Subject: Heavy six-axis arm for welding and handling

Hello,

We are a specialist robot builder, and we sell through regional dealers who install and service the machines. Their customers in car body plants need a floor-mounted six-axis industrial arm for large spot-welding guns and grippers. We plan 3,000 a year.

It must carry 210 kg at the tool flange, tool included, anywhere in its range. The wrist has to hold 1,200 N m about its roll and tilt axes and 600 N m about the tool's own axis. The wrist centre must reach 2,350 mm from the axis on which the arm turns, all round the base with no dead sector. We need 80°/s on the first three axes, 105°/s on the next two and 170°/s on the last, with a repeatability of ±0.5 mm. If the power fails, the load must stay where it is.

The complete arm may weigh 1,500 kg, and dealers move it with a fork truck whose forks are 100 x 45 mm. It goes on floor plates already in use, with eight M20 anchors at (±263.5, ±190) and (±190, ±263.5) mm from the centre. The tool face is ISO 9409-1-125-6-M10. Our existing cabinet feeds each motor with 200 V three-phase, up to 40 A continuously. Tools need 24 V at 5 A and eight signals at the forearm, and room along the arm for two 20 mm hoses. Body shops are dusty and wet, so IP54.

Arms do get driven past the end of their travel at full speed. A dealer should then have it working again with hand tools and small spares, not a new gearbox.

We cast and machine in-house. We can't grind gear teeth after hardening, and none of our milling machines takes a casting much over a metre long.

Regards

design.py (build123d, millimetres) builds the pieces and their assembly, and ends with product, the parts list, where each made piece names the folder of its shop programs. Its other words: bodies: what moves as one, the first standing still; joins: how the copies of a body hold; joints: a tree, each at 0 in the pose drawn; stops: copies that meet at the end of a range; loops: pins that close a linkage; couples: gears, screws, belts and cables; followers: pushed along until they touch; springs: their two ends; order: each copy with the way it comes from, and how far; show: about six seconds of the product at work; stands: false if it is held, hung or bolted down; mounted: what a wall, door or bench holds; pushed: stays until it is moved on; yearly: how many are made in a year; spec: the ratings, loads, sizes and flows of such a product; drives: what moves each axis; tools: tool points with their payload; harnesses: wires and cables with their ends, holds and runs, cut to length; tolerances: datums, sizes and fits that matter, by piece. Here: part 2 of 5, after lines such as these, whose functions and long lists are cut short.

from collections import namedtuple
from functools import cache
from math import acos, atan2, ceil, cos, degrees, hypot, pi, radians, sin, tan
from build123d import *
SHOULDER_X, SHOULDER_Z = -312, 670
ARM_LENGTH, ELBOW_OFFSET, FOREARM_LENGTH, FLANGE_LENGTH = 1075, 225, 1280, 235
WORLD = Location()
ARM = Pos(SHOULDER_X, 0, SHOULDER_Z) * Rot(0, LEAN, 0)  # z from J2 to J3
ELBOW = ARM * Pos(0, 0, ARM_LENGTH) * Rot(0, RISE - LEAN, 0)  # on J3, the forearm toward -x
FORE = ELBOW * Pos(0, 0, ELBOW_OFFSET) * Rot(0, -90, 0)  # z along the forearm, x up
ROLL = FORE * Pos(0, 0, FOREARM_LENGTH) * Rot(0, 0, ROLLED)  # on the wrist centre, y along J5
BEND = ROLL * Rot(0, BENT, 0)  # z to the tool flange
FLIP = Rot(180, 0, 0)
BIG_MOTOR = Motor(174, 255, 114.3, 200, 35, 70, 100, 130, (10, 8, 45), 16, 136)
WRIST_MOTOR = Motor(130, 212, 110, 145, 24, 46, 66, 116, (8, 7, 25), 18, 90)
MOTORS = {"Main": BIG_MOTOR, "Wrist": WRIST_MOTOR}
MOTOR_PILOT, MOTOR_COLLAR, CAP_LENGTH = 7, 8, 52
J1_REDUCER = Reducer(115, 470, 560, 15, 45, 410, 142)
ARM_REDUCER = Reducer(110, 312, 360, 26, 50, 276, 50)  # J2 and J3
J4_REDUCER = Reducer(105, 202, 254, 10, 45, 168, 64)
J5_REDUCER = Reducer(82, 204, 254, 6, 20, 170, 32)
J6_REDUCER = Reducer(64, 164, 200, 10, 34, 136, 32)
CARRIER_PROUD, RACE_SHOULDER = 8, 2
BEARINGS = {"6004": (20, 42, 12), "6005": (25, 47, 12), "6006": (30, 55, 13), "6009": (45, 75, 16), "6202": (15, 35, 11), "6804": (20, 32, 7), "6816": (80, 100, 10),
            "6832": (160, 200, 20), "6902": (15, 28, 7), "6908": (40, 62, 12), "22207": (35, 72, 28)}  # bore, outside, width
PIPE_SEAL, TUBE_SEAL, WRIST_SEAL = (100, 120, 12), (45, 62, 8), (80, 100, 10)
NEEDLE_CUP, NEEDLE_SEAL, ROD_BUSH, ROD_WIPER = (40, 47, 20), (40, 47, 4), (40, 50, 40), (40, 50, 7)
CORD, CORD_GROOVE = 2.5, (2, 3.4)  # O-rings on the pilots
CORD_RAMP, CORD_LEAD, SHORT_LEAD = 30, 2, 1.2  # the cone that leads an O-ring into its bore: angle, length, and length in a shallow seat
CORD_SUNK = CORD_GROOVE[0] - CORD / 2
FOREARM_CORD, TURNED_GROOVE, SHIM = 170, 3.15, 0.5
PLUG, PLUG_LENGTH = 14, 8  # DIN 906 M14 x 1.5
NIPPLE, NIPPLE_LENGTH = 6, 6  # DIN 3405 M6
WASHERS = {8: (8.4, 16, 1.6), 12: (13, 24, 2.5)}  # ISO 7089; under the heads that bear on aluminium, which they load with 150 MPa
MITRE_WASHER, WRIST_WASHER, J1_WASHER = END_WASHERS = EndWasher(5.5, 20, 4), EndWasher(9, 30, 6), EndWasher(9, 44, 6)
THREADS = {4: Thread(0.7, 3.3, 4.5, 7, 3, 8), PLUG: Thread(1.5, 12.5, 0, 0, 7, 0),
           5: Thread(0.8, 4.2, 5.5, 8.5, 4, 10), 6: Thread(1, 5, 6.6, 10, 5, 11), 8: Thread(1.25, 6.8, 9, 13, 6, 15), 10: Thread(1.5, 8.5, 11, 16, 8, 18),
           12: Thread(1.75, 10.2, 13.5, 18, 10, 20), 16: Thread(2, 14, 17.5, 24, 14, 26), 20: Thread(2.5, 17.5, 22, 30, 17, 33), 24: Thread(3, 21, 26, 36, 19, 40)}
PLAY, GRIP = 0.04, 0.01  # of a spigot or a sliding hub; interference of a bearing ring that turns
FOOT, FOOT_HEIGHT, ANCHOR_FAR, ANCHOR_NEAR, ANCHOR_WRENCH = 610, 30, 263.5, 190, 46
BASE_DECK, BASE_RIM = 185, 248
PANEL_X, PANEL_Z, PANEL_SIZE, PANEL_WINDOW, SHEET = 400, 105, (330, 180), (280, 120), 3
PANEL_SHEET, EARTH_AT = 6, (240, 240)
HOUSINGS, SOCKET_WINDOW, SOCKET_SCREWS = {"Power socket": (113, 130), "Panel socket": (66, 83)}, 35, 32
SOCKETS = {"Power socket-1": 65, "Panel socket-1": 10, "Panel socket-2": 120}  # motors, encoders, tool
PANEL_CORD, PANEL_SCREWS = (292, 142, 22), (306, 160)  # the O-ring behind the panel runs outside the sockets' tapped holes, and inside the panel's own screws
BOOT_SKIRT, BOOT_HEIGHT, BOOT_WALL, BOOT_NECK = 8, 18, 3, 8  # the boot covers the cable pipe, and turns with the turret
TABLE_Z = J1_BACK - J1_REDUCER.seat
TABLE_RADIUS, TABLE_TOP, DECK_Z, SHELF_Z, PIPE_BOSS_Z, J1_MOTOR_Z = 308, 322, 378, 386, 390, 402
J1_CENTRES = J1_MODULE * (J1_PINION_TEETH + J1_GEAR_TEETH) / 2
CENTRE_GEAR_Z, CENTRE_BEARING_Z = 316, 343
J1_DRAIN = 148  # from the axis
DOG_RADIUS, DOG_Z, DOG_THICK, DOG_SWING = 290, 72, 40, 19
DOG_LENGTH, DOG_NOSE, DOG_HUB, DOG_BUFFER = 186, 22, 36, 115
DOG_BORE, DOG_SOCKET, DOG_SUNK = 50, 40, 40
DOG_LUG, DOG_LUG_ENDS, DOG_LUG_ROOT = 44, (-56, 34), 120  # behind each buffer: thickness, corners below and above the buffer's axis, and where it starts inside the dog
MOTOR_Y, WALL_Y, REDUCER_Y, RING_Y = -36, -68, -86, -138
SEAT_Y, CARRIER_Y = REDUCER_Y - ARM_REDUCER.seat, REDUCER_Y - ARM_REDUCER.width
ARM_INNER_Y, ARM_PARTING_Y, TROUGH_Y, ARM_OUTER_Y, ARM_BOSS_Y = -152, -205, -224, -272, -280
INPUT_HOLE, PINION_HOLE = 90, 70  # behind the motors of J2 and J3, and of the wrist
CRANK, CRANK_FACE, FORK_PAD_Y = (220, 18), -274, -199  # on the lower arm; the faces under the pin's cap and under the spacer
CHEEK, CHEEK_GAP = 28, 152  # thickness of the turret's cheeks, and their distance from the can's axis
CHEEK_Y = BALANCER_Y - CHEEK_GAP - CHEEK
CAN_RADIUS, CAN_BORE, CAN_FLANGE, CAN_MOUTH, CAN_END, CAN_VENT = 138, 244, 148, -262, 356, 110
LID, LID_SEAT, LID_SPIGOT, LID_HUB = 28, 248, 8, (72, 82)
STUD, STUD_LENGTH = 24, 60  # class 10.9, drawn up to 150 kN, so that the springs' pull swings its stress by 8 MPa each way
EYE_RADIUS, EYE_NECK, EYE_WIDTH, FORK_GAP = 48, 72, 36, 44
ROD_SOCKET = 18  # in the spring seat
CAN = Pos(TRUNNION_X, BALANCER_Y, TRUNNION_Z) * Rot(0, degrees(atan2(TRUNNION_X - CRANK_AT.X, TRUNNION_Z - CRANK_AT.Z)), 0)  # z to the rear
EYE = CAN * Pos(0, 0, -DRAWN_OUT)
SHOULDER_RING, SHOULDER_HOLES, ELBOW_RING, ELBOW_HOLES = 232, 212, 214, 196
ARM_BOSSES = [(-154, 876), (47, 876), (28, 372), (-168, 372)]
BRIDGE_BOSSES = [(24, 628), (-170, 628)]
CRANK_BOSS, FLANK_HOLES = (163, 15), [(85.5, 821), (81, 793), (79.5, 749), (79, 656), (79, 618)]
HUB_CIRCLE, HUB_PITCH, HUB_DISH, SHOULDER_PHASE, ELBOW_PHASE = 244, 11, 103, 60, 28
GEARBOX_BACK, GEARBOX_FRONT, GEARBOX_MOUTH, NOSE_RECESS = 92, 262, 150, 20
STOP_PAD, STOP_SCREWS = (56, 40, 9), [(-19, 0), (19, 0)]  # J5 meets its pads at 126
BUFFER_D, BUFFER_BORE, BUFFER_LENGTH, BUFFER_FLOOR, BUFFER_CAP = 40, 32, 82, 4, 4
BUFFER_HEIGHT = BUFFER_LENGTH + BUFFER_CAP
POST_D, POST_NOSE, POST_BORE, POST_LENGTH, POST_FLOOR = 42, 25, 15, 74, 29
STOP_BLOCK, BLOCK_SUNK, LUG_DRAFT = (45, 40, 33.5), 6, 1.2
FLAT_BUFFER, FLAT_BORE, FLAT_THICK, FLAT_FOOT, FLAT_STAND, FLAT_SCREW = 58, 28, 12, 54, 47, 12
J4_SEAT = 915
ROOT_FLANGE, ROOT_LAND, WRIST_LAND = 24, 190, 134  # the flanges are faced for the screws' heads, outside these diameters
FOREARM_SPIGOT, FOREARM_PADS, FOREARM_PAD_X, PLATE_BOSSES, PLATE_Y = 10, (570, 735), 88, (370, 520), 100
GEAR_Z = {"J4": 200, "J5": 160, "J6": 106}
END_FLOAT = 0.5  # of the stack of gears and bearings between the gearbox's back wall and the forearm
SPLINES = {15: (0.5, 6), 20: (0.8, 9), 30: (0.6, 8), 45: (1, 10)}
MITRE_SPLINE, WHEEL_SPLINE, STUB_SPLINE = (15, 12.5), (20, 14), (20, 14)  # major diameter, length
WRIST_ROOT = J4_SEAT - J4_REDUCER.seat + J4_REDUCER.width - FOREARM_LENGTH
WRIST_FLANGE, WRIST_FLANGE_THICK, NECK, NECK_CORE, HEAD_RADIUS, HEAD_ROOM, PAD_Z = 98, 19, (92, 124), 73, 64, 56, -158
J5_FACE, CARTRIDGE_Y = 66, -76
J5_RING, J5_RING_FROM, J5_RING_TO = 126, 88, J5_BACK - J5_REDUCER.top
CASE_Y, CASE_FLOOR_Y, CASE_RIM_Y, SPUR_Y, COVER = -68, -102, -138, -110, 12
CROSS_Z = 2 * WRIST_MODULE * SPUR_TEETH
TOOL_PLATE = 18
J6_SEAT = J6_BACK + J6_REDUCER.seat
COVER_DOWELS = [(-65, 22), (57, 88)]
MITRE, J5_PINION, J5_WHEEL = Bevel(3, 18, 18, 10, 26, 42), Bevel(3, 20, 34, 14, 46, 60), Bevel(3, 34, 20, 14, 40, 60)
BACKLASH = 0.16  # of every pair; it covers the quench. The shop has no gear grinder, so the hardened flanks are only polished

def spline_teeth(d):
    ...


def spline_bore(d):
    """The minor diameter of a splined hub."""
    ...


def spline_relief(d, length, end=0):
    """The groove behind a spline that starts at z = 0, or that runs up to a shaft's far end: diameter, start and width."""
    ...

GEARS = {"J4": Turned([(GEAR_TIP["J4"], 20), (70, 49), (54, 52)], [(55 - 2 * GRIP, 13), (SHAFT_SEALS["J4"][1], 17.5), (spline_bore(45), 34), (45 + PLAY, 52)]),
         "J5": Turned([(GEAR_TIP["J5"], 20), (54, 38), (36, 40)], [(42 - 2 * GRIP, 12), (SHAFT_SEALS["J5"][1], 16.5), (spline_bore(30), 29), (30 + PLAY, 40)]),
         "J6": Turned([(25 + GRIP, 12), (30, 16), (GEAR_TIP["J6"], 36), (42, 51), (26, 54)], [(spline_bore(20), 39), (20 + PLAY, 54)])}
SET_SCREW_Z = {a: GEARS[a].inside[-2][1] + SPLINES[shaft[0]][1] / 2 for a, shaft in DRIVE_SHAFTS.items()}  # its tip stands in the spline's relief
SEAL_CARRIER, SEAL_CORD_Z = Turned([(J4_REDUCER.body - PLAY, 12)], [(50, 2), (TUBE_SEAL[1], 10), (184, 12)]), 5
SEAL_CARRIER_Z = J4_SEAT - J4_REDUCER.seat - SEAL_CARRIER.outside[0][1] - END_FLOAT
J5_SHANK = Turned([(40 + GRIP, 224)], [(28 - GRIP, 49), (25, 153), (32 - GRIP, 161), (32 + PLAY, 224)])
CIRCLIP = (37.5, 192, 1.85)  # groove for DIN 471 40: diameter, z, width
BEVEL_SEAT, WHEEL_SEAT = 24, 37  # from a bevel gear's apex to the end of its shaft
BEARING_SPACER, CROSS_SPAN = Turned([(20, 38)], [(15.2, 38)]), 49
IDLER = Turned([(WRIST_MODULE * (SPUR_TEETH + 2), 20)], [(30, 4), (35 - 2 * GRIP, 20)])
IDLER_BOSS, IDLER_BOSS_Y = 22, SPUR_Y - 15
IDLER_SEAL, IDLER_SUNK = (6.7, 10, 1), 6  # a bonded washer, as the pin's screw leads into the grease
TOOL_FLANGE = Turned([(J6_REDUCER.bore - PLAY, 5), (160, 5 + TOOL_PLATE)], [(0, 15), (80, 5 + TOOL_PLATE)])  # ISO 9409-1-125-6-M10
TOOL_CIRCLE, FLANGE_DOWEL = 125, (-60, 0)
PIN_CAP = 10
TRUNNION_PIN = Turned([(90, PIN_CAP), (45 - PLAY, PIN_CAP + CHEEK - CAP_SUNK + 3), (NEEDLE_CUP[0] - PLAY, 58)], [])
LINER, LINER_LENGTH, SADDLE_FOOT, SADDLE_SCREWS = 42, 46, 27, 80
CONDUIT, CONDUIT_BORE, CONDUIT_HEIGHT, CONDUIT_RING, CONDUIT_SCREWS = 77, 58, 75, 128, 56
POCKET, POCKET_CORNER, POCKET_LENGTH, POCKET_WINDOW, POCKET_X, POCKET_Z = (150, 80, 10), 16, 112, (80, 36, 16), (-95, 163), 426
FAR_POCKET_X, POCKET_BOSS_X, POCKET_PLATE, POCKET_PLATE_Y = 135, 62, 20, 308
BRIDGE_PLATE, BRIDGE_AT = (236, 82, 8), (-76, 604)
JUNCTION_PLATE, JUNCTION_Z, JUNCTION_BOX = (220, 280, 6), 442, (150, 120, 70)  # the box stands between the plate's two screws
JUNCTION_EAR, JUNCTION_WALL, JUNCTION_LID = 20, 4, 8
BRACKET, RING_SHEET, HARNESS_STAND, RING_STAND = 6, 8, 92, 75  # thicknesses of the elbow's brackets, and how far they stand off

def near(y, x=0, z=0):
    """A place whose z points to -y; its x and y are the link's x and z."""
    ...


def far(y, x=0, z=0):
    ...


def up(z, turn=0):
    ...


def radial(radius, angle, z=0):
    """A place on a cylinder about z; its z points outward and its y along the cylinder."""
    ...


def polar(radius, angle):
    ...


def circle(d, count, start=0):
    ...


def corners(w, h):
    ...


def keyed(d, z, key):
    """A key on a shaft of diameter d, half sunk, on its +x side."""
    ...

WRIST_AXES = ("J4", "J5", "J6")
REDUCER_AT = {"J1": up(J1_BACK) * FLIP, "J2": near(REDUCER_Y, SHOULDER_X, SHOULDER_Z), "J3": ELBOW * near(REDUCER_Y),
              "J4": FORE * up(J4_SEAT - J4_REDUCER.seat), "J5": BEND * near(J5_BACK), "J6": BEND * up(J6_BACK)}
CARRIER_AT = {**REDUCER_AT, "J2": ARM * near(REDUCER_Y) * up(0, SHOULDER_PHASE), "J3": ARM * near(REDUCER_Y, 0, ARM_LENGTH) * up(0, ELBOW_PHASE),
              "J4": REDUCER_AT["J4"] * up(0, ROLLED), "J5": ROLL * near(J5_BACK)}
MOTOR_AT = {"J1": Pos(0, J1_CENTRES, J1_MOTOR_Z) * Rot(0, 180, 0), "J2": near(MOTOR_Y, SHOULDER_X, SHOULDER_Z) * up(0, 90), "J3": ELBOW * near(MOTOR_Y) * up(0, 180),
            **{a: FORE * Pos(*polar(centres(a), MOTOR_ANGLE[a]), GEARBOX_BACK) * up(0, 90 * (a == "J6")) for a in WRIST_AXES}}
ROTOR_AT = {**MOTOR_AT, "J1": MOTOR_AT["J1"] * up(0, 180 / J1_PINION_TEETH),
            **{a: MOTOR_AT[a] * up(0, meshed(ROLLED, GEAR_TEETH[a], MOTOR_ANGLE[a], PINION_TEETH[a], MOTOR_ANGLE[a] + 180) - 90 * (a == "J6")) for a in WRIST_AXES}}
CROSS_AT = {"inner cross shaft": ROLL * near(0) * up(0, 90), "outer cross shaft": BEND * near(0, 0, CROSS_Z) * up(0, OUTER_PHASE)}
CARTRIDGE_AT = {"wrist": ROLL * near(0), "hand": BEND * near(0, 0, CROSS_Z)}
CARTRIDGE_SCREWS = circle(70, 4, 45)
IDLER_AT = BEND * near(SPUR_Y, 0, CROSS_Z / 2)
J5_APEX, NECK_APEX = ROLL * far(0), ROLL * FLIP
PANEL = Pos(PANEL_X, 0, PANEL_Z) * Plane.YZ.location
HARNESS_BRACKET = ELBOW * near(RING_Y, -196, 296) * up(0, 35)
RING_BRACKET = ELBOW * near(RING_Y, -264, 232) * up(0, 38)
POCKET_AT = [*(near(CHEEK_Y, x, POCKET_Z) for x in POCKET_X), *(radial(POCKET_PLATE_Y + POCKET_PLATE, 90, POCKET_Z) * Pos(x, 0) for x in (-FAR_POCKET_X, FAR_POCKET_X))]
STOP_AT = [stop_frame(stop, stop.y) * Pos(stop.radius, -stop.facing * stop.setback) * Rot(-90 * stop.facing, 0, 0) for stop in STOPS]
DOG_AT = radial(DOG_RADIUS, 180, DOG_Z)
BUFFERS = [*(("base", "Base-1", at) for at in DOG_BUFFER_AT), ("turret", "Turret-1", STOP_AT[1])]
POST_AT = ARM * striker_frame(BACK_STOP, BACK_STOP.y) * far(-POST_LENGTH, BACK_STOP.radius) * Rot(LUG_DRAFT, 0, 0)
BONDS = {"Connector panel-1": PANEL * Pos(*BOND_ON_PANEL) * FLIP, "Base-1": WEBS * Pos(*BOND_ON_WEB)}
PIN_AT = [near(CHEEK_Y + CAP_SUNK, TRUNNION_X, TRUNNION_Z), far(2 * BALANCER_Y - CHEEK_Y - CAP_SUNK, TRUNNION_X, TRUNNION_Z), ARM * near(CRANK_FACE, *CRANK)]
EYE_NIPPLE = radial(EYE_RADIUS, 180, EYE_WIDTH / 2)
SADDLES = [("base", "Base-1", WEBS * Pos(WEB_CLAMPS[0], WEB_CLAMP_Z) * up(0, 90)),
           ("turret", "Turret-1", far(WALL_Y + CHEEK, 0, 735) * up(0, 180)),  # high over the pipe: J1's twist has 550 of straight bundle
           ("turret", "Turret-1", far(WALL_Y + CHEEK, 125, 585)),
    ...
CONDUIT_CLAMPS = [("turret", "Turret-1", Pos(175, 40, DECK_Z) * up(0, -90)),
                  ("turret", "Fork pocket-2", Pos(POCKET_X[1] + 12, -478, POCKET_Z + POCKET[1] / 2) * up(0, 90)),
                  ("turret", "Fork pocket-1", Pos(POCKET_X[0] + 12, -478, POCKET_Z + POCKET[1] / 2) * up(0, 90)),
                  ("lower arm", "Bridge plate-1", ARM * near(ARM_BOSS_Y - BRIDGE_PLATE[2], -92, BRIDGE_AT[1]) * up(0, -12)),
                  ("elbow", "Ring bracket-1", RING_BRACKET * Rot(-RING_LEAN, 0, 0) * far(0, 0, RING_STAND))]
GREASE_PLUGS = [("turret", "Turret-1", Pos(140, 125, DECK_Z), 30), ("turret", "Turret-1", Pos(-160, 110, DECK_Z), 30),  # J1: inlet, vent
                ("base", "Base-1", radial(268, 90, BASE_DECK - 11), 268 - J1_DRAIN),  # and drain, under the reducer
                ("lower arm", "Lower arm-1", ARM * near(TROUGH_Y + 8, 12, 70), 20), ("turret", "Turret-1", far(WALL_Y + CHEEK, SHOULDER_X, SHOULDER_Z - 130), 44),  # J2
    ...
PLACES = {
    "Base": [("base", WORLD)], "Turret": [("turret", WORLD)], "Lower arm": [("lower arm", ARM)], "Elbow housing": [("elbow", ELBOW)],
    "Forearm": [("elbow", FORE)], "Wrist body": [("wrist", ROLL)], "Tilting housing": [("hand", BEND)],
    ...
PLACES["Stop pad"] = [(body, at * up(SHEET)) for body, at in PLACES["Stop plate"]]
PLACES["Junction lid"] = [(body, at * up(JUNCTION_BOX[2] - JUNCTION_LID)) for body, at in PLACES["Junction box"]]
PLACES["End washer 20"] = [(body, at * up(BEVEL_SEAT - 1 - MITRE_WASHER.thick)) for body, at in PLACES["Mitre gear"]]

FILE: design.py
# Bearings: size, body of the inner ring and what it is pressed on, body of the outer ring and what it is pressed in, place. None: that ring is a sliding fit.
BEARING_SEATS = [
    ("6832", "J1 centre gear", "Centre gear-1", "turret", None, up(CENTRE_BEARING_Z)),
    ("22207", "lower arm", None, "balancer rod", "Rod eye-1", EYE * near(BEARINGS["22207"][2] / 2)),
    ("6009", "J4 shaft", None, "elbow", None, FORE * up(GEARBOX_FRONT - FOREARM_SPIGOT)),
    ("6006", "J5 shaft", None, "J4 shaft", "J4 gear-1", FORE * up(GEAR_Z["J4"])),
    ("6004", "J6 shaft", None, "J5 shaft", "J5 gear-1", FORE * up(GEAR_Z["J5"])),
    ("6005", "J6 shaft", "J6 gear-1", "elbow", None, FORE * up(GEAR_Z["J6"])),
    *(("6908", "J5 shaft", "J5 bevel pinion-1", "wrist", None, NECK_APEX * up(z)) for z in (J5_PINION.back, CIRCLIP[1] - BEARINGS["6908"][2])),
    ("6902", "J6 shaft", "J6 stub shaft-1", "J5 shaft", "J5 bevel pinion-1", NECK_APEX * up(MITRE.back)),
    ("6804", "J6 shaft", "J6 stub shaft-1", "J5 shaft", "J5 bevel pinion-1", NECK_APEX * up(J5_SHANK.inside[1][1])),
    *(("6202", shaft, f"Cross shaft gear-{n}", body, None, CARTRIDGE_AT[body] * up(MITRE.back + z))
      for n, (shaft, body) in enumerate(zip(CROSS_AT, CARTRIDGE_AT), 1) for z in (0, CROSS_SPAN)),
    ("6816", "wrist", "Cross cartridge-1", "hand", None, BEND * near(CASE_FLOOR_Y + BEARINGS["6816"][2] + 0.2)),
    ("6202", "hand", "Idler pin-1", "idler", "Idler gear-1", IDLER_AT * up(IDLER.inside[0][1])),
]
for size, inner, _, outer, _, place in BEARING_SEATS:
    PLACES.setdefault(f"Bearing {size} inner", []).append((inner, place))
    PLACES.setdefault(f"Bearing {size} outer", []).append((outer, place))

REDUCERS = {"J1": J1_REDUCER, "Arm": ARM_REDUCER, "J4": J4_REDUCER, "J5": J5_REDUCER, "J6": J6_REDUCER}


def races(reducer):
    """Where a reducer's two main bearings start, their width and their depth."""
    width = round(reducer.width / 7)
    return (3, reducer.width - CARRIER_PROUD - 5 - width), width, min((reducer.body - reducer.carrier) / 2 - 4, 16)


for name, reducer in REDUCERS.items():
    cases = PLACES[f"{name} reducer case"]
    PLACES[f"{name} main bearing"] = [(body, at * up(z)) for body, at in cases for z in races(reducer)[0]]
    PLACES[f"{name} reducer O ring"] = [(body, at * up(reducer.seat / 2)) for body, at in cases]
    PLACES[f"{name} carrier O ring"] = [(body, at * up(reducer.width - CORD_SUNK)) for body, at in PLACES[f"{name} reducer carrier"]]
PLACES["J4 reducer O ring"].append(("elbow", FORE * up(SEAL_CARRIER_Z + SEAL_CORD_Z)))
for name in ("Main", "Wrist"):
    PLACES[f"{name} motor O ring"] = [(body, at * up(MOTOR_PILOT / 2)) for body, at in PLACES[f"{name} motor stator"]]


def entry(copy):
    piece, _, number = copy.rpartition("-")
    return PLACES[piece][int(number) - 1]


def at(copy):
    return entry(copy)[1]


# ================================================================ screwed joints
# place: the face under the heads, z outward; through: the copies that are clamped, with their thickness; sunk: depth of the counterbores;
# deeper: more thread, where a hole runs out into a hollow; washer: its sizes, if one lies under each head.
Bolts = namedtuple("Bolts", "place points size length through into sunk deeper washer", defaults=[0, 0, (0, 0, 0)])
HUB_POINTS = [polar(HUB_CIRCLE / 2, 120 * group + HUB_PITCH * (k - 4.5)) for group in range(3) for k in range(10)]
TABLE_POINTS = [polar(260, a) for a in (-26, 0, 12, 24, 36, 48, 60, 120, 132, 156, 168, 180)]
SHELF_POINTS = [polar(260, a) for a in (-116, -103, -90, -77, -64, -51)]
COVER_POINTS = [*(polar(66, a) for a in (0, -60, -120, 180)), (-60, 58), (60, 58), (-44, 143), (44, 143)]
MOTOR_SEATS = {"J1": ("Main", 1, "Turret-1"), "J2": ("Main", 2, "Turret-1"), "J3": ("Main", 3, "Elbow housing-1"),
               **{a: ("Wrist", n, "Elbow housing-1") for n, a in enumerate(WRIST_AXES, 1)}}
INPUT_LENGTH = 142

BOLTS = {
    "cable pipe": Bolts(up(BASE_DECK + 8), circle(120, 4, 45), 6, 20, {"Cable pipe-1": 8}, "Base-1"),
    "earth": Bolts(at("Earth washer-1") * up(1), [(0, 0)], 8, 16, {"Earth washer-1": 1}, "Base-1"),  # takes the lug of the cabinet's earth lead
    **{f"earth {n}": Bolts(place * up(1), [(0, 0)], 6, 10, {f"Bond washer-{n}": 1}, copy) for n, (copy, place) in enumerate(BONDS.items(), 1)},
    "J1 carrier": Bolts(up(BASE_DECK + 95), circle(340, 18), 16, 120, {"J1 reducer carrier-1": 95}, "Base-1", 20),
    "centre gear": Bolts(up(CENTRE_GEAR_Z + 22), circle(125, 6), 8, 30, {"Centre gear-1": 18}, "J1 reducer input-1"),
    "table": Bolts(up(TABLE_TOP - 2), TABLE_POINTS + SHELF_POINTS, 16, 60, {"Turret-1": TABLE_TOP - 2 - TABLE_Z}, "J1 reducer case-1", 6),
    **{f"{a} case": Bolts(REDUCER_AT[a] * up(ARM_REDUCER.top), circle(336, 24, 7.5), 12, 45, {f"Arm reducer case-{n}": 24}, casting)
       for a, n, casting in (("J2", 1, "Turret-1"), ("J3", 2, "Elbow housing-1"))},
    **{f"{a} hub": Bolts(CARRIER_AT[a] * up(REDUCER_Y - TROUGH_Y), HUB_POINTS, 12, 45, {"Lower arm-1": CARRIER_Y - TROUGH_Y}, f"Arm reducer carrier-{n}")
       for a, n in (("J2", 1), ("J3", 2))},
    **{f"{a} motor": Bolts(MOTOR_AT[a] * up(-MOTORS[kind].flange) * FLIP, circle(MOTORS[kind].circle, 4, 45),
                           *((12, 35) if kind == "Main" else (8, 30)), {f"{kind} motor stator-{n}": MOTORS[kind].flange}, casting, deeper=2 * (kind == "Wrist"))
       for a, (kind, n, casting) in MOTOR_SEATS.items()},
    "J1 pinion": Bolts(at("End washer 44-1") * up(J1_WASHER.thick), [(0, 0)], 8, 20, {"End washer 44-1": J1_WASHER.thick + 2}, "Main motor rotor-1"),
    **{f"{a} pinion": Bolts(ROTOR_AT[a] * up(INPUT_LENGTH - 7), [(0, 0)], 8, 80, {f"Arm reducer input-{n}": INPUT_LENGTH - 7 - BIG_MOTOR.reach}, f"Main motor rotor-{n + 1}", 7)
       for a, n in (("J2", 1), ("J3", 2))},
    **{f"{a} pinion": Bolts(at(f"End washer 30-{n}") * up(WRIST_WASHER.thick), [(0, 0)], 8, 20, {f"End washer 30-{n}": WRIST_WASHER.thick + 2}, f"Wrist motor rotor-{n}")
       for n, a in enumerate(WRIST_AXES, 1)},
    "spring seat": Bolts(at("Spring seat-1") * up(ROD_SOCKET + 20), [(0, 0)], 20, 55, {"Spring seat-1": 20}, "Balancer rod-1"),
    "balancer lid": Bolts(CAN * up(CAN_MOUTH - 17) * FLIP, circle(270, 12, 15), 10, 35, {"Balancer lid-1": 17}, "Balancer can-1", LID - 17),
    "balancer cover": Bolts(CAN * up(CAN_END + SHEET), circle(160, 4, 45), 6, 12, {"Balancer cover-1": SHEET}, "Balancer can-1"),
    **{pin: Bolts(place * up(3.5), circle(68, 4, 45), 6, 16, {pin: 3.5}, casting, PIN_CAP - 3.5)
       for pin, place, casting in zip(("Trunnion pin-1", "Trunnion pin-2", "Crank pin-1"), PIN_AT, ("Turret-1", "Turret-1", "Lower arm-1"))},
    "forearm": Bolts(FORE * up(GEARBOX_FRONT + ROOT_FLANGE), circle(216, 12, 15), 12, 50, {"Forearm-1": ROOT_FLANGE}, "Elbow housing-1", washer=WASHERS[12]),
    "forearm pad": Bolts(FORE * radial(FOREARM_PAD_X, 0, FOREARM_PADS[0]), [(0, 0)], 10, 12, {}, "Forearm-1"),
    "J4 case": Bolts(FORE * up(J4_SEAT + 70), circle(222, 12), 10, 90, {"J4 reducer case-1": 70}, "Forearm-1", 17),
    "pinion cartridge": Bolts(at("Pinion cartridge-1") * FLIP, circle(90, 4, 45), 6, 20, {"Pinion cartridge-1": 10 - SHIM, "Pinion shim-1": SHIM}, "Wrist body-1"),
    "wrist": Bolts(ROLL * up(WRIST_ROOT + WRIST_FLANGE_THICK), circle(152, 12, 15), 10, 35, {"Wrist body-1": WRIST_FLANGE_THICK}, "J4 reducer carrier-1"),
    "J5 carrier": Bolts(ROLL * far(J5_FACE + 71), circle(142, 12, 15), 10, 90, {"J5 reducer carrier-1": 71}, "Wrist body-1", 11),
    "J5 case": Bolts(at("J5 cover-1") * up(7), circle(227, 16, 11.25), 8, 35, {"J5 cover-1": 7, "J5 reducer case-1": 14}, "Tilting housing-1", 8, washer=WASHERS[8]),
    **{f"cross cartridge {n}": Bolts(at(f"Cross cartridge-{n}") * up(60 + sum(washer.values())), CARTRIDGE_SCREWS, 5, 35, {**washer, f"Cross cartridge-{n}": 26 - SHIM, f"Cross shim-{n}": SHIM}, casting)
       for n, casting, washer in ((1, "Wrist body-1", {"Sealing washer-1": 1}), (2, "Tilting housing-1", {}))},  # the washers also keep the 6816 bearing on
    **{f"mitre gear {n}": Bolts(at(f"End washer 20-{n}") * FLIP, [(0, 0)], 5, 12, {f"End washer 20-{n}": MITRE_WASHER.thick + 1}, shaft)
       for n, shaft in enumerate(("J6 stub shaft-1", "Cross shaft gear-1", "Cross shaft gear-2", "J6 reducer input-1"), 1)},
    "J5 wheel": Bolts(at("End washer 30-4") * FLIP, [(0, 0)], 8, 20, {"End washer 30-4": WRIST_WASHER.thick + 1}, "J5 reducer input-1"),

    "idler": Bolts(at("Gear cover-1") * Pos(0, CROSS_Z / 2, COVER - IDLER_SUNK), [(0, 0)], 6, 20, {"Gear cover-1": COVER - IDLER_SUNK}, "Idler pin-1", IDLER_SUNK, washer=IDLER_SEAL),
    "gear cover": Bolts(at("Gear cover-1") * up(COVER - 5), COVER_POINTS, 6, 20, {"Gear cover-1": COVER - 5}, "Tilting housing-1", 5),
    "J6 case": Bolts(REDUCER_AT["J6"] * up(J6_REDUCER.top), circle(182, 8, 22.5), 10, 40, {"J6 reducer case-1": 24}, "Tilting housing-1"),
    "tool flange": Bolts(BEND * up(FLANGE_LENGTH - 11), circle(106, 12, 15), 10, 25, {"Tool flange-1": TOOL_PLATE - 11}, "J6 reducer carrier-1", 11),  # they grip with 2900 N m
    **{f"stop pad {n}": Bolts(at(f"Stop pad-{n}"), STOP_SCREWS, 6, 10, {f"Stop plate-{n}": SHEET}, "Wrist body-1") for n in (1, 2)},
    **{f"buffer {n}": Bolts(place * up(BUFFER_FLOOR), [(0, 0)], 8, 20, {f"Stop buffer-{n}": BUFFER_FLOOR}, casting) for n, (_, casting, place) in enumerate(BUFFERS, 1)},
    "back buffer": Bolts(POST_AT * up(POST_FLOOR), [(0, 0)], 8, 45, {"Back buffer-1": POST_FLOOR}, "Lower arm-1"),
    **{f"elbow buffer {n}": Bolts(at(f"Elbow buffer-{n}") * up(5), [(FLAT_SCREW, 0)], 6, 16, {f"Elbow buffer-{n}": 5}, "Elbow housing-1", FLAT_THICK - 5) for n in (1, 2)},
    "stop block": Bolts(STOP_AT[0] * up(STOP_BLOCK[2] - BLOCK_SUNK), [(-8, 0), (8, 0)], 6, 40, {"Stop block-1": STOP_BLOCK[2] - BLOCK_SUNK}, "Turret-1", BLOCK_SUNK),  # flush under the buffer's nose
    "dog pin": Bolts(DOG_AT * up(74 - DOG_SUNK), [(0, 0)], 10, 90, {"Dog pin-1": 74}, "Base-1", 15),
    "panel": Bolts(PANEL * up(PANEL_SHEET), [*corners(*PANEL_SCREWS), *((0, way * PANEL_SCREWS[1] / 2) for way in (1, -1))], 6, 16, {"Connector panel-1": PANEL_SHEET}, "Base-1"),
    **{copy: Bolts(at(copy) * up(4), corners(SOCKET_SCREWS, HOUSINGS[copy[:-2]][1]), 4, 8, {copy: 4}, "Connector panel-1", deeper=2) for copy in SOCKETS},
    "battery box": Bolts(at("Battery lid-1") * up(4), [(0, -56), (0, 56)], 5, 14, {"Battery lid-1": 4, "Battery box-1": 4}, "Connector panel-1"),
    "arm cover": Bolts(at("Arm cover-1") * up(SHEET), corners(146, 140), 6, 12, {"Arm cover-1": SHEET}, "Lower arm-1"),
    "bridge plate": Bolts(ARM * near(ARM_BOSS_Y - BRIDGE_PLATE[2]), BRIDGE_BOSSES, 10, 25, {"Bridge plate-1": BRIDGE_PLATE[2]}, "Lower arm-1"),
    "harness plate": Bolts(near(CHEEK_Y + 6), [(-33, 500), (-33, 540)], 8, 30, {"Turret-1": CHEEK - 6}, "Harness plate-1", 6),
    "harness bracket": Bolts(HARNESS_BRACKET * up(BRACKET), [(-18, -62), (18, -62)], 8, 20, {"Harness bracket-1": BRACKET}, "Elbow housing-1"),
    "ring bracket": Bolts(RING_BRACKET * up(RING_SHEET), [(0, -58), (0, -82)], 8, 20, {"Ring bracket-1": RING_SHEET}, "Elbow housing-1"),
    "pocket plate": Bolts(at("Pocket plate-1") * Pos(0, -68, POCKET_PLATE), corners(2 * POCKET_BOSS_X, 44), 16, 45, {"Pocket plate-1": POCKET_PLATE}, "Turret-1"),
    **{f"pocket {n}": Bolts(place * up(POCKET[2]), [(-22, 0), (22, 0)], 16, 30, {f"Fork pocket-{n}": POCKET[2]}, "Turret-1" if n < 3 else "Pocket plate-1")
       for n, place in enumerate(POCKET_AT, 1)},
    "junction plate": Bolts(at("Junction plate-1") * up(JUNCTION_PLATE[2]), [(0, JUNCTION_Z - z) for z in PLATE_BOSSES], 10, 25, {"Junction plate-1": JUNCTION_PLATE[2]}, "Forearm-1"),
    "junction box": Bolts(at("Junction box-1") * up(5), corners(JUNCTION_BOX[0] + JUNCTION_EAR, JUNCTION_BOX[1] - JUNCTION_EAR), 6, 12, {"Junction box-1": 5}, "Junction plate-1"),
    **{f"saddle {n}": Bolts(place * up(SHEET), [(-SADDLE_SCREWS / 2, 0), (SADDLE_SCREWS / 2, 0)], 6, 10 if "bracket" in seat else 12, {f"Saddle clamp-{n}": SHEET}, seat)
       for n, (_, seat, place) in enumerate(SADDLES, 1)},
    **{f"conduit clamp {n}": Bolts(place * up(12), [(0, -CONDUIT_SCREWS / 2), (0, CONDUIT_SCREWS / 2)], 8, 20, {f"Conduit clamp-{n}": 12}, seat, deeper=2)
       for n, (_, seat, place) in enumerate(CONDUIT_CLAMPS, 1)},
}
SCREWS, UNDER_HEADS = {}, {}  # joint -> the names of its screws, and of their washers
for name, joint in BOLTS.items():
    # Short screws and those on a shaft's axis or on aluminium are locked; not the earth screws, nor those beside the battery box, which the compound would crack.
    locked = (joint.length <= 30 or len(joint.points) == 1 or any(joint.washer)) and joint.into != "Connector panel-1" and not name.startswith("earth")
    screw = f"Screw M{joint.size}x{joint.length}" + " button head" * name.startswith("stop pad") + " with thread lock" * locked
    for piece, names, lift in [(screw, SCREWS, joint.washer[2])] + [(f"Washer M{joint.size}", UNDER_HEADS, 0)] * any(joint.washer):
        for point in joint.points:
            PLACES.setdefault(piece, []).append((entry(joint.into)[0], joint.place * Pos(*point, lift)))
            names.setdefault(name, []).append(f"{piece}-{len(PLACES[piece])}")

# A hole starts at its place and runs down its z. Kinds: "drill" (through), "blind", "flat" (counterbore), "tap", "ream".
Drilled = namedtuple("Drilled", "place kind d depth")


def pattern(place, points, kind, d, depth):
    return [Drilled(place * Pos(*point), kind, d, depth) for point in points]


LID_VENT, LID_VENTS = 8, circle(87, 4, 45)
ANCHORS = [*corners(2 * ANCHOR_FAR, 2 * ANCHOR_NEAR), *corners(2 * ANCHOR_NEAR, 2 * ANCHOR_FAR)]
# Holes that take no screw of the table above, in each piece's own coordinates.
OTHER_HOLES = {
    "Base": [*pattern(up(FOOT_HEIGHT), ANCHORS, "flat", 40, 2), *pattern(up(FOOT_HEIGHT), ANCHORS, "drill", 24, FOOT_HEIGHT),  # eight M20 anchors
             Drilled(Pos(0, J1_DRAIN + 3, BASE_DECK), "drill", 9, 9)],
    "Stop pad": pattern(up(STOP_PAD[2] - SHEET), STOP_SCREWS, "drill", THREADS[6].spot, STOP_PAD[2] - SHEET),
    "Balancer lid": pattern(up(-LID) * FLIP, LID_VENTS, "drill", LID_VENT, LID + 14),
    "Turret": [*pattern(near(RING_Y, SHOULDER_X, SHOULDER_Z), [polar(SHOULDER_HOLES, a) for a in range(-20, 191, 15)], "tap", 10, 18),  # for optional stops
               *pattern(near(CHEEK_Y - 4), [(72, 560), (118, 560)], "tap", 10, 16), *pattern(near(CHEEK_Y), [(x, 445) for x in (4, 24, 74, 94)], "tap", 8, 14)],
    "Lower arm": [*pattern(near(ARM_BOSS_Y), ARM_BOSSES, "tap", 10, 16), *pattern(near(TROUGH_Y), [(-26, 326), (-26, 302), (-112, 750), (-112, 726)], "tap", 8, 18),
                  *pattern(near(TROUGH_Y), [(-52, 322), (-52, 304), (-40, 304)], "tap", 5, 8),
                  *(Drilled(Pos(x, -215, z) * Plane.YZ.location, "tap", 8, 9) for x, z in FLANK_HOLES), Drilled(near(CRANK_FACE, *CRANK_BOSS), "tap", 8, 14),
                  Drilled(far(ARM_INNER_Y, *CRANK), "drill", 12, 25)],  # to drive the crank pin out
    "Elbow housing": [*pattern(near(RING_Y), [polar(ELBOW_HOLES, 84 - 14.4 * k) for k in range(14)], "tap", 10, 18),
                      *pattern(near(RING_Y), [(-125, 318), (-158, 298), (-140, 226)], "tap", 10, 14)],
    "Forearm": [Drilled(radial(FOREARM_PAD_X, 0, FOREARM_PADS[1]), "tap", 10, 15)],
    "J6 reducer carrier": [Drilled(Pos(*FLANGE_DOWEL, J6_REDUCER.width), "ream", 8, 8)],
    "Tilting housing": pattern(near(CASE_RIM_Y), COVER_DOWELS, "ream", 6, 10),
    "Gear cover": [*pattern(FLIP, [(x, -y) for x, y in COVER_DOWELS], "ream", 6, COVER + 1), Drilled(Pos(0, CROSS_Z / 2, CASE_RIM_Y - IDLER_BOSS_Y) * FLIP, "flat", 15, 13)],
    "Tool flange": [*pattern(up(TOOL_FLANGE.outside[-1][1]), circle(TOOL_CIRCLE, 6, 30), "tap", 10, TOOL_PLATE + 3),
                    Drilled(Pos(TOOL_CIRCLE / 2, 0, TOOL_FLANGE.outside[-1][1]), "ream", 10, 10)],
    "Balancer rod": [Drilled(FLIP, "tap", STUD, STUD_LENGTH / 2 + 6)],
    "Rod eye": [Drilled(far(EYE_NECK, 0, EYE_WIDTH / 2), "tap", STUD, 44), Drilled(EYE_NIPPLE, "tap", NIPPLE, 15)],  # the grease enters by the groove in the bearing's outer ring
    "Trunnion pin": [Drilled(FLIP, "tap", NIPPLE, 10), Drilled(up(TRUNNION_PIN.outside[-1][1]), "drill", 6.5, 45)],  # and here behind the needles, to leave under the seal
    **{f"{a} gear": [Drilled(far(GEARS[a].outside[-2][0] / 2, 0, SET_SCREW_Z[a]), "tap", 6, 15)] for a in WRIST_AXES},
}
# Zero marks: a reamed hole on each side of every axis. The two stand in one plane when the axis is at zero, and take a two-pin gauge for mastering
ZERO_MARKS = [("Base", radial(265, 30, 232)), ("Turret", radial(TABLE_RADIUS - 1, 30, 300)),
              ("Turret", near(-118, SHOULDER_X, SHOULDER_Z) * radial(SHOULDER_RING - 1, 205)), ("Lower arm", near(-180) * radial(185, 205)),
              ("Lower arm", near(-180, 0, ARM_LENGTH) * radial(177, 48)), ("Elbow housing", near(-100) * radial(ELBOW_RING - 0.5, 48)),
              ("Forearm", radial(127.5, 105, J4_SEAT - 12)), ("Wrist body", radial(WRIST_FLANGE, 105, WRIST_ROOT + 9)),
              ("Wrist body", far(45) * radial(WRIST_FLANGE, 180)), ("Tilting housing", far(104) * radial(J5_RING - 0.5, 180)),
              ("Tilting housing", far(J5_RING_TO, 0, 145)), ("Tool flange", radial(80, 90, 14))]
for piece, place in ZERO_MARKS:
    OTHER_HOLES.setdefault(piece, []).append(Drilled(place, "ream", 6, 6))


def holes(piece):
    """All drilled holes of a piece, in its own coordinates."""
    copy, found = f"{piece}-1", []
    for joint in BOLTS.values():
        depth = 0
        for clamped, thickness in joint.through.items():
            if clamped == copy:
                if joint.sunk and not depth:
                    found += pattern(joint.place * up(joint.sunk), joint.points, "flat", max(THREADS[joint.size].spot, joint.washer[1] + 1.5), joint.sunk)
                found += pattern(joint.place * up(-depth), joint.points, "drill", THREADS[joint.size].clear, thickness)
            depth += thickness
        if joint.into == copy:
            found += pattern(joint.place * up(-depth), joint.points, "tap", joint.size, joint.length - joint.washer[2] - depth + joint.deeper + ceil(2 * THREADS[joint.size].pitch))
    for _, casting, place, wall in GREASE_PLUGS:
        if casting == copy:
            passage = Drilled(place, "drill", 9, wall + 1) if wall < 80 else Drilled(place, "blind", THREADS[PLUG].core, wall)
            found += [Drilled(place, "tap", PLUG, 2 * PLUG_LENGTH), passage] if wall > 3 * PLUG_LENGTH else [Drilled(place, "tap", PLUG, wall + 4)]
    return [hole._replace(place=at(copy).inverse() * hole.place) for hole in found] + OTHER_HOLES.get(piece, [])


# ================================================================ sketches and features that the pieces share
def belt(circles, inset=0):
    """The face inside a belt laid round the circles, drawn in by inset."""
    discs = [(Vector(x, y), r - inset) for x, y, r in circles]
    if len(discs) == 1:
        return Face(Wire.make_circle(discs[0][1], Plane(discs[0][0])))
    pairs = list(zip(discs, discs[1:] + discs[:1]))
    normals = [atan2((b - a).Y, (b - a).X) - acos((ra - rb) / (b - a).length) for (a, ra), (b, rb) in pairs]
    edges = []
    for k, ((a, ra), (b, rb)) in enumerate(pairs):
        sweep = (normals[k] - normals[k - 1]) % (2 * pi) - (2 * pi if ra < 0 else 0)
        ways = [Vector(cos(t), sin(t)) for t in (normals[k - 1], normals[k - 1] + sweep / 2, normals[k])]
        edges += [Edge.make_three_point_arc(*(a + way * ra for way in ways)), Edge.make_line(a + ways[2] * ra, b + ways[2] * rb)]
    return Face(Wire(edges))


def slab(place, circles, height, draft=1.5, edge=0, foot=0, inset=0):
    """A belt's outline raised from a place with draft; its top edge and its foot may be rounded."""
    with BuildPart() as part:
        if draft:
            loft([belt(circles, inset), up(height) * belt(circles, inset + height * tan(radians(draft)))], ruled=True)
        else:
            extrude(belt(circles, inset), height, dir=(0, 0, 1))
        for radius, end in ((edge, -1), (foot, 0)):
            if radius:
                fillet(part.faces().sort_by(Axis.Z)[end].edges(), radius)
    return place * part.part


def blended(points):
    """A polygon of (x, y) or (x, y, corner radius)."""
    with BuildSketch() as sketch:
        with BuildLine():
            Polyline([point[:2] for point in points], close=True)
        make_face()
        for x, y, radius in (point for point in points if len(point) == 3):
            fillet(sketch.vertices().sort_by_distance((x, y, 0))[0], radius)
    return sketch.sketch


def spun(points, place=WORLD):
    """A polygon of (radius, z) turned about z."""
    with BuildPart() as part:
        revolve(Plane.XZ * blended(points), Axis.Z)
    return place * part.part


def rod(d, start, end, place=WORLD):
    return place * Solid.make_cylinder(d / 2, abs(end - start), Plane.XY.offset(min(start, end)))


def ring(bore, d, start, end, place=WORLD):
    return spun([(bore / 2, start), (d / 2, start), (d / 2, end), (bore / 2, end)], place)


def bar(bore, d, length, lead_in):
    """A length of bar or tube, chamfered at both ends."""
    return spun([(bore / 2, 0), *stairs([(d, length)], 1, chamfer=lead_in), (bore / 2, length)])


def cut(*tools):
    add(list(tools), mode=Mode.SUBTRACT)


def stairs(steps, way, start=0, chamfer=0.5):
    """(radius, z) along turned steps, with a lead-in on each edge; way is 1 outside and -1 in a bore."""
    points = []
    for k, (d, end) in enumerate(steps):
        r, broken = d / 2, d / 2 - way * chamfer
        first = d and (k == 0 or way * (d - steps[k - 1][0]) > 2 * chamfer)
        last = d and (k == len(steps) - 1 or way * (d - steps[k + 1][0]) > 2 * chamfer)
        points += [(broken, start), (r, start + chamfer)] if first else [(r, start)]
        points += [(r, end - chamfer), (broken, end)] if last else [(r, end)]
        start = end
    return points


def contours(turned):
    """The outer and the inner contour of a turned piece, both with z rising."""
    outer = stairs(turned.outside, 1)
    if turned.cones:
        *knees, (r, end) = ((d / 2, z) for d, z in (turned.outside[-1], *turned.cones))
        outer[-2:] = [*knees, (r, end - 0.3), (r - 0.3, end)]
    inner = stairs(turned.inside or [(0, outer[-1][1])], -1)
    if turned.inside:
        d, end = turned.inside[-1]
        inner[-2:] = [(d / 2, end - turned.mouth), (d / 2 + turned.mouth, end)]
    return outer, inner


def section(outer, inner):
    return Plane.XZ * blended(outer + inner[::-1])


# A machined seat: steps (diameter, depth) down from its place, with a lead-in at the mouth. fitting: the steps that locate a part, and so have a fit.
# cord: the step that an O-ring is pushed into, and the length of the cone that leads it in.
Seat = namedtuple("Seat", "place steps fitting position lead_in cord", defaults=[(0,), 0.15, 0.5, None])
COAXIAL = 0.03  # position of the J2 and J3 motors' seats to the pilot bores of their reducers, which are ground in the same holding
IN_LINE = 0.05  # position of the seats of J5's two bearings, which share an axis


def lead_ins(seat):
    """Step -> length and angle of the cone at its mouth."""
    cones = {0: (seat.lead_in, 45)} if seat.lead_in else {}
    return {**cones, seat.cord[0]: (seat.cord[1], CORD_RAMP)} if seat.cord else cones


def seat_tool(seat):
    points, top = [], 0
    for k, (d, depth) in enumerate(seat.steps):
        length, angle = lead_ins(seat).get(k, (0, 0))
        points += [(d / 2 + length * tan(radians(angle)), top)] * bool(length) + [(d / 2, top - length), (d / 2, -depth)]
        top = -depth
    return spun([(0, 0), *points, (0, top)], seat.place)


def drill_size(hole):
    """Diameter and depth of the drill that goes before a tap or a reamer."""
    if hole.kind == "tap":
        return THREADS[hole.d].core, hole.depth + 2 * THREADS[hole.d].pitch
    return hole.d - (0.2 if hole.d <= 13 else 0.5), hole.depth + 0.5


@cache
def hole_tool(kind, d, depth):
    if kind in ("drill", "flat"):
        return rod(d, 0, -depth)
    if kind == "blind":
        return spun([(0, 0), (d / 2, 0), (d / 2, -depth), (0, -depth - 0.3 * d)])
    core, deep = drill_size(Drilled(None, kind, d, depth))
    return spun([(0, 1), (d / 2, 1), (d / 2, -depth), (core / 2, -depth), (core / 2, -deep), (0, -deep - 0.3 * core)])


def cord_groove(d, z, width=CORD_GROOVE[1]):
    """An O-ring's groove round a pilot; it is squeezed by a fifth."""
    return ring(d - 2 * CORD_GROOVE[0], d + 1, z - width / 2, z + width / 2)


def cord_line(inside):
    return [(0, 0, (inside + CORD) / 2)]


def face_groove(place, line):
    """An O-ring's groove along a line on a face; the place's z points into the metal."""
    depth, width = CORD_GROOVE
    return slab(place, line, depth, 0, inset=-width / 2) - slab(place, line, depth, 0, inset=width / 2)


def machine(piece):
    """Cuts the piece's seats and holes out of the part that is being built."""
    for seat in SEATS.get(piece, {}).values():
        cut(seat_tool(seat))
    for kind in ("flat", "drill", "blind", "tap", "ream"):
        if tools := [hole.place * hole_tool(*hole[1:]) for hole in holes(piece) if hole.kind == kind]:
            cut(*tools)


def key_shape(key, place=WORLD):
    width, height, length = key
    return slab(place, [((width - length) / 2, 0, width / 2), ((length - width) / 2, 0, width / 2)], height, 0)


def key_seat(d, z, key):
    """A shaft's seat for a DIN 6885 key, P9 in width."""
    width, height, length = key
    return key_shape((width - 2 * GRIP, height, length - 2 * GRIP), keyed(d, z, key))


def keyway_top(bore, key):
    return bore / 2 + key[1] / 2 + 0.3


def keyway(bore, key, start, end):
    return Solid.make_box(keyway_top(bore, key), key[0], end - start, Plane((0, -key[0] / 2, start)))


def gap_angle(module, teeth, r, backlash):
    """Half the angle of a tooth gap of a 20 degree involute gear, at the radius r."""
    pitch = module * teeth / 2
    pressure = acos(min(pitch * cos(radians(20)) / r, 1))
    return (pi * module + backlash) / (4 * pitch) + tan(pressure) - pressure - tan(radians(20)) + radians(20)


def gap_flank(module, teeth, backlash=BACKLASH):
    """Half a tooth gap: (radius, angle from the gap's middle), from the root to past the tip."""
    pitch = module * teeth / 2
    base, root, tip = pitch * cos(radians(20)), pitch - 1.25 * module, pitch + 1.1 * module
    start = max(base, root + 0.2 * module)
    return [(r, gap_angle(module, teeth, r, backlash)) for r in (root, start, (start + tip) / 2, tip)]


def gap_face(flank, point):
    """A tooth gap, from a flank and the point that a radius and an angle stand for."""
    left, right = ([point(r, way * a) for r, a in flank] for way in (1, -1))
    lines = [(left[0], left[1]), (left[-1], right[-1]), (right[1], right[0]), (right[0], left[0])]
    return Face(Wire([Edge.make_three_point_arc(*left[1:]), Edge.make_three_point_arc(*right[1:]), *(Edge.make_line(*line) for line in lines)]))


def grooves(flank, count, start, end, phase):
    """Straight grooves of one profile, evenly spaced round z."""
    groove = Solid.extrude(gap_face(flank, lambda r, a: Vector(r * cos(a), r * sin(a), start)), (0, 0, end - start))
    return [up(0, 360 * (k + phase) / count) * groove for k in range(count)]


def spur_gaps(module, teeth, start, end, backlash=BACKLASH):
    """The gaps of a spur gear that has a tooth on +x."""
    return grooves(gap_flank(module, teeth, backlash), teeth, start, end + 0.5, 0.5)


def shaft_spline(d, length, end=0, corner=0):
    """The relief and the gaps of a spline that has a tooth on +x."""
    floor, z, width = spline_relief(d, length, end)
    start = end - length if end else 0
    if corner:
        relief = Solid.revolve(Plane.XZ * belt([(floor / 2 + corner, z + along, corner) for along in (0.5, width - 0.5)]), 360, Axis.Z)
    else:
        relief = ring(floor, d + 1, z, z + width)
    return [relief], spur_gaps(SPLINES[d][0], spline_teeth(d), start, start + length, PLAY)


def hub_flank(d):
    """Half the room that a splined hub has for one tooth of its shaft."""
    module, teeth = SPLINES[d][0], spline_teeth(d)
    return [(r, pi / teeth - gap_angle(module, teeth, r, 0)) for r in (d / 2 - 2 * module, spline_bore(d) / 2, d / 2 - 0.75 * module, (d + GRIP) / 2)]


def hub_spline(d, start, end):
    return grooves(hub_flank(d), spline_teeth(d), start, end, 0)


def bevel_cone(gear):
    """Pitch angle, cone distance, and the small end's share of the large end."""
    distance = gear.module * hypot(gear.teeth, gear.mate) / 2
    return atan2(gear.teeth, gear.mate), distance, 1 - gear.face / distance


def on_back_cone(gear, height, share=1):
    """(radius, z) of a point so far above the pitch cone; the apex is the origin."""
    cone, distance, _ = bevel_cone(gear)
    return share * (distance * sin(cone) + height * cos(cone)), share * (distance * cos(cone) - height * sin(cone))


def bevel_flank(gear):
    """Half a gap at the large end, after Tredgold: (height above the pitch cone, half width)."""
    teeth = gear.teeth / cos(bevel_cone(gear)[0])
    return [(r * cos(a) - gear.module * teeth / 2, r * sin(a)) for r, a in gap_flank(gear.module, teeth)]


def bevel_gaps(gear):
    def end(share):
        return gap_face(bevel_flank(gear), lambda h, w: Vector(on_back_cone(gear, h)[0], w, on_back_cone(gear, h)[1]) * share).outer_wire()

    gap = Solid.make_loft([end(bevel_cone(gear)[2] - 0.03), end(1.03)], ruled=True)
    return [up(0, 360 * (k + 0.5) / gear.teeth) * gap for k in range(gear.teeth)]


def bevel_rim(gear):
    """A bevel gear's blank from the tip of the small end over the large end to the hub."""
    small, heel = bevel_cone(gear)[2], on_back_cone(gear, -2 * gear.module)
    return [on_back_cone(gear, gear.module, small), on_back_cone(gear, gear.module), heel, (gear.hub / 2, heel[1])]


def bevel_dish(gear, floor):
    """The hollow in front of the teeth, down to the face at z = floor."""
    small = bevel_cone(gear)[2]
    tip, root = on_back_cone(gear, gear.module, small), on_back_cone(gear, -1.4 * gear.module, small)
    if floor > root[1]:
        return [root, (root[0], floor)]
    return [(tip[0] + (root[0] - tip[0]) * (floor - tip[1]) / (root[1] - tip[1]), floor)]


MITRE_BLANK = ([*bevel_rim(MITRE), (MITRE.hub / 2, MITRE.back - 1), (10.5, MITRE.back - 1), (10.5, MITRE.back)],
               [*bevel_dish(MITRE, BEVEL_SEAT - 1), *stairs([(spline_bore(MITRE_SPLINE[0]), MITRE.back)], -1, BEVEL_SEAT - 1)])
J5_WHEEL_BLANK = ([*bevel_rim(J5_WHEEL)[:3], (42, 44), (J5_WHEEL.hub / 2, 44), (J5_WHEEL.hub / 2, J5_WHEEL.back)],
                  [*bevel_dish(J5_WHEEL, WHEEL_SEAT - 1), *stairs([(spline_bore(WHEEL_SPLINE[0]), J5_WHEEL.back)], -1, WHEEL_SEAT - 1)])
J5_PINION_BLANK = ([*bevel_rim(J5_PINION), (J5_PINION.hub / 2, J5_PINION.back), (J5_SHANK.outside[0][0] / 2, J5_PINION.back), *stairs(J5_SHANK.outside, 1, J5_PINION.back)[2:]],
                   [*bevel_dish(J5_PINION, 40), *stairs(J5_SHANK.inside, -1, 40)])


def joint_seats(x, z):
    """The seats of the reducer and the motor at the shoulder or the elbow."""
    return {"reducer seat": Seat(near(RING_Y, x, z), [(ARM_REDUCER.flange + 4, SEAT_Y - RING_Y), (ARM_REDUCER.body, REDUCER_Y - RING_Y + 2)], (1,), cord=(1, CORD_LEAD)),
            "motor seat": Seat(far(MOTOR_Y, x, z), [(BIG_MOTOR.pilot, MOTOR_COLLAR)], position=COAXIAL, cord=(0, SHORT_LEAD))}


SEATS = {
    "Base": {"reducer seat": Seat(up(BASE_DECK + 6), [(J1_REDUCER.carrier, 6), (100, 30)], (0, 1), cord=(1, CORD_LEAD)), "dog's pivot": Seat(DOG_AT, [(DOG_SOCKET, DOG_SUNK)])},
    "Stop dog": {"bore": Seat(up(DOG_THICK), [(DOG_BORE, DOG_THICK + 1)], ())},

    "Turret": {**joint_seats(SHOULDER_X, SHOULDER_Z),
               "J1 reducer seat": Seat(up(TABLE_Z) * FLIP, [(J1_REDUCER.body, J1_REDUCER.seat + 2)], cord=(0, CORD_LEAD)),
               "centre bearing seat": Seat(up(CENTRE_BEARING_Z + 5) * FLIP, [(200, 15), (186, 18)]),
               "seal seat": Seat(up(PIPE_BOSS_Z), [(PIPE_SEAL[1], BOOT_SKIRT + PIPE_SEAL[2])]),
               "J1 motor seat": Seat(Pos(0, J1_CENTRES, J1_MOTOR_Z), [(BIG_MOTOR.pilot, MOTOR_COLLAR)], cord=(0, SHORT_LEAD)),
               "near trunnion bore": Seat(PIN_AT[0], [(45, CHEEK)]), "far trunnion bore": Seat(PIN_AT[1], [(45, CHEEK)])},
    "Lower arm": {"shoulder seat": Seat(far(CARRIER_Y + 6), [(ARM_REDUCER.carrier, 6)]), "elbow seat": Seat(far(CARRIER_Y + 6, 0, ARM_LENGTH), [(ARM_REDUCER.carrier, 6)]),
                  "pin bores": Seat(near(CRANK_FACE, *CRANK), [(44, FORK_PAD_Y - CRANK_FACE), (28, 98)], (0, 1))},  # both are ground in one holding, so they are in line
    "Elbow housing": {**joint_seats(0, 0), "forearm seat": Seat(ELBOW.inverse() * FORE * up(GEARBOX_FRONT), [(GEARBOX_MOUTH, 37)]),
                      "tail bearing seat": Seat(ELBOW.inverse() * FORE * up(GEAR_Z["J6"] + BEARINGS["6005"][2]), [(BEARINGS["6005"][1], BEARINGS["6005"][2] + END_FLOAT), (39, 14)]),
                      **{f"{a} motor seat": Seat(ELBOW.inverse() * MOTOR_AT[a] * FLIP, [(WRIST_MOTOR.pilot, MOTOR_COLLAR), (PINION_HOLE, 27)], cord=(0, SHORT_LEAD)) for a in WRIST_AXES}},
    "Forearm": {"bearing seat": Seat(up(GEARBOX_FRONT - FOREARM_SPIGOT) * FLIP, [(75, 16), (TUBE_SEAL[1], 26)], (0, 1)),
                "reducer seat": Seat(up(J4_SEAT), [(J4_REDUCER.body, J4_SEAT - SEAL_CARRIER_Z)], cord=(0, SHORT_LEAD))},
    "Wrist body": {"J4 seat": Seat(up(WRIST_ROOT - 5) * FLIP, [(J4_REDUCER.carrier, 5), (106, 23), (76, 75)], (0, 2)),
                   "J5 seat": Seat(far(J5_FACE + 4), [(J5_REDUCER.carrier, 4)], position=IN_LINE), "cartridge bore": Seat(near(CARTRIDGE_Y), [(60, 37)], position=IN_LINE, cord=(0, CORD_LEAD))},
    "Tilting housing": {"J5 seat": Seat(far(J5_RING_TO), [(J5_REDUCER.body, J5_RING_TO - J5_RING_FROM)], position=IN_LINE),
                        "bearing seat": Seat(near(CASE_FLOOR_Y), [(100, 23), (88, 34)], position=IN_LINE),
                        "cartridge bore": Seat(near(CASE_FLOOR_Y - 1, 0, CROSS_Z), [(82, CARTRIDGE_Y - CASE_FLOOR_Y + 1), (60, 63)], (1,), lead_in=0, cord=(1, CORD_LEAD)),
                        "J6 seat": Seat(up(J6_SEAT), [(J6_REDUCER.body, J6_REDUCER.seat + 1)], cord=(0, SHORT_LEAD))},
    "J5 cover": {"pilot": Seat(FLIP, [(J5_REDUCER.body, J5_REDUCER.seat + 1)], cord=(0, SHORT_LEAD))},
    "Balancer can": {"lid seat": Seat(up(CAN_MOUTH) * FLIP, [(LID_SEAT, LID_SPIGOT + 2)]),
                     **{f"{side} bearing seat": Seat(place, [(NEEDLE_CUP[1] - 3 * GRIP, NEEDLE_SEAL[2] + NEEDLE_CUP[2]), (37, 29)])
                        for side, place in (("near", near(-CAN_FLANGE)), ("far", far(CAN_FLANGE)))}},
    "Balancer lid": {"bush seat": Seat(up(LID_HUB[1]), [(ROD_BUSH[1], LID + LID_HUB[1])])},
    "Rod eye": {"bearing seat": Seat(up(EYE_WIDTH), [(72 - 3 * GRIP, (EYE_WIDTH + BEARINGS["22207"][2]) / 2), (64, EYE_WIDTH)])},
}


def blend(part, radius):
    """Rounds the corners that the last feature made."""
    fillet(part.edges(Select.NEW), radius)


# ================================================================ castings
def disc_at(place, x, y, radius):
    """A circle of an outline, given in a turned or shifted frame."""
    centre = (place * Pos(x, y)).position
    return centre.X, centre.Y, radius


def dog_lug(way):
    """The outline of the lug behind one of J1's buffers."""
    face, (low, high) = DOG_NOSE + BUFFER_HEIGHT, DOG_LUG_ENDS
    return [disc_at(up(0, way * DOG_SWING), -way * (face + deep), DOG_BUFFER + along, 5) for deep, along in ((5, low), (5, high), (DOG_LUG - 5, high), (DOG_LUG - 5, low))][::way]
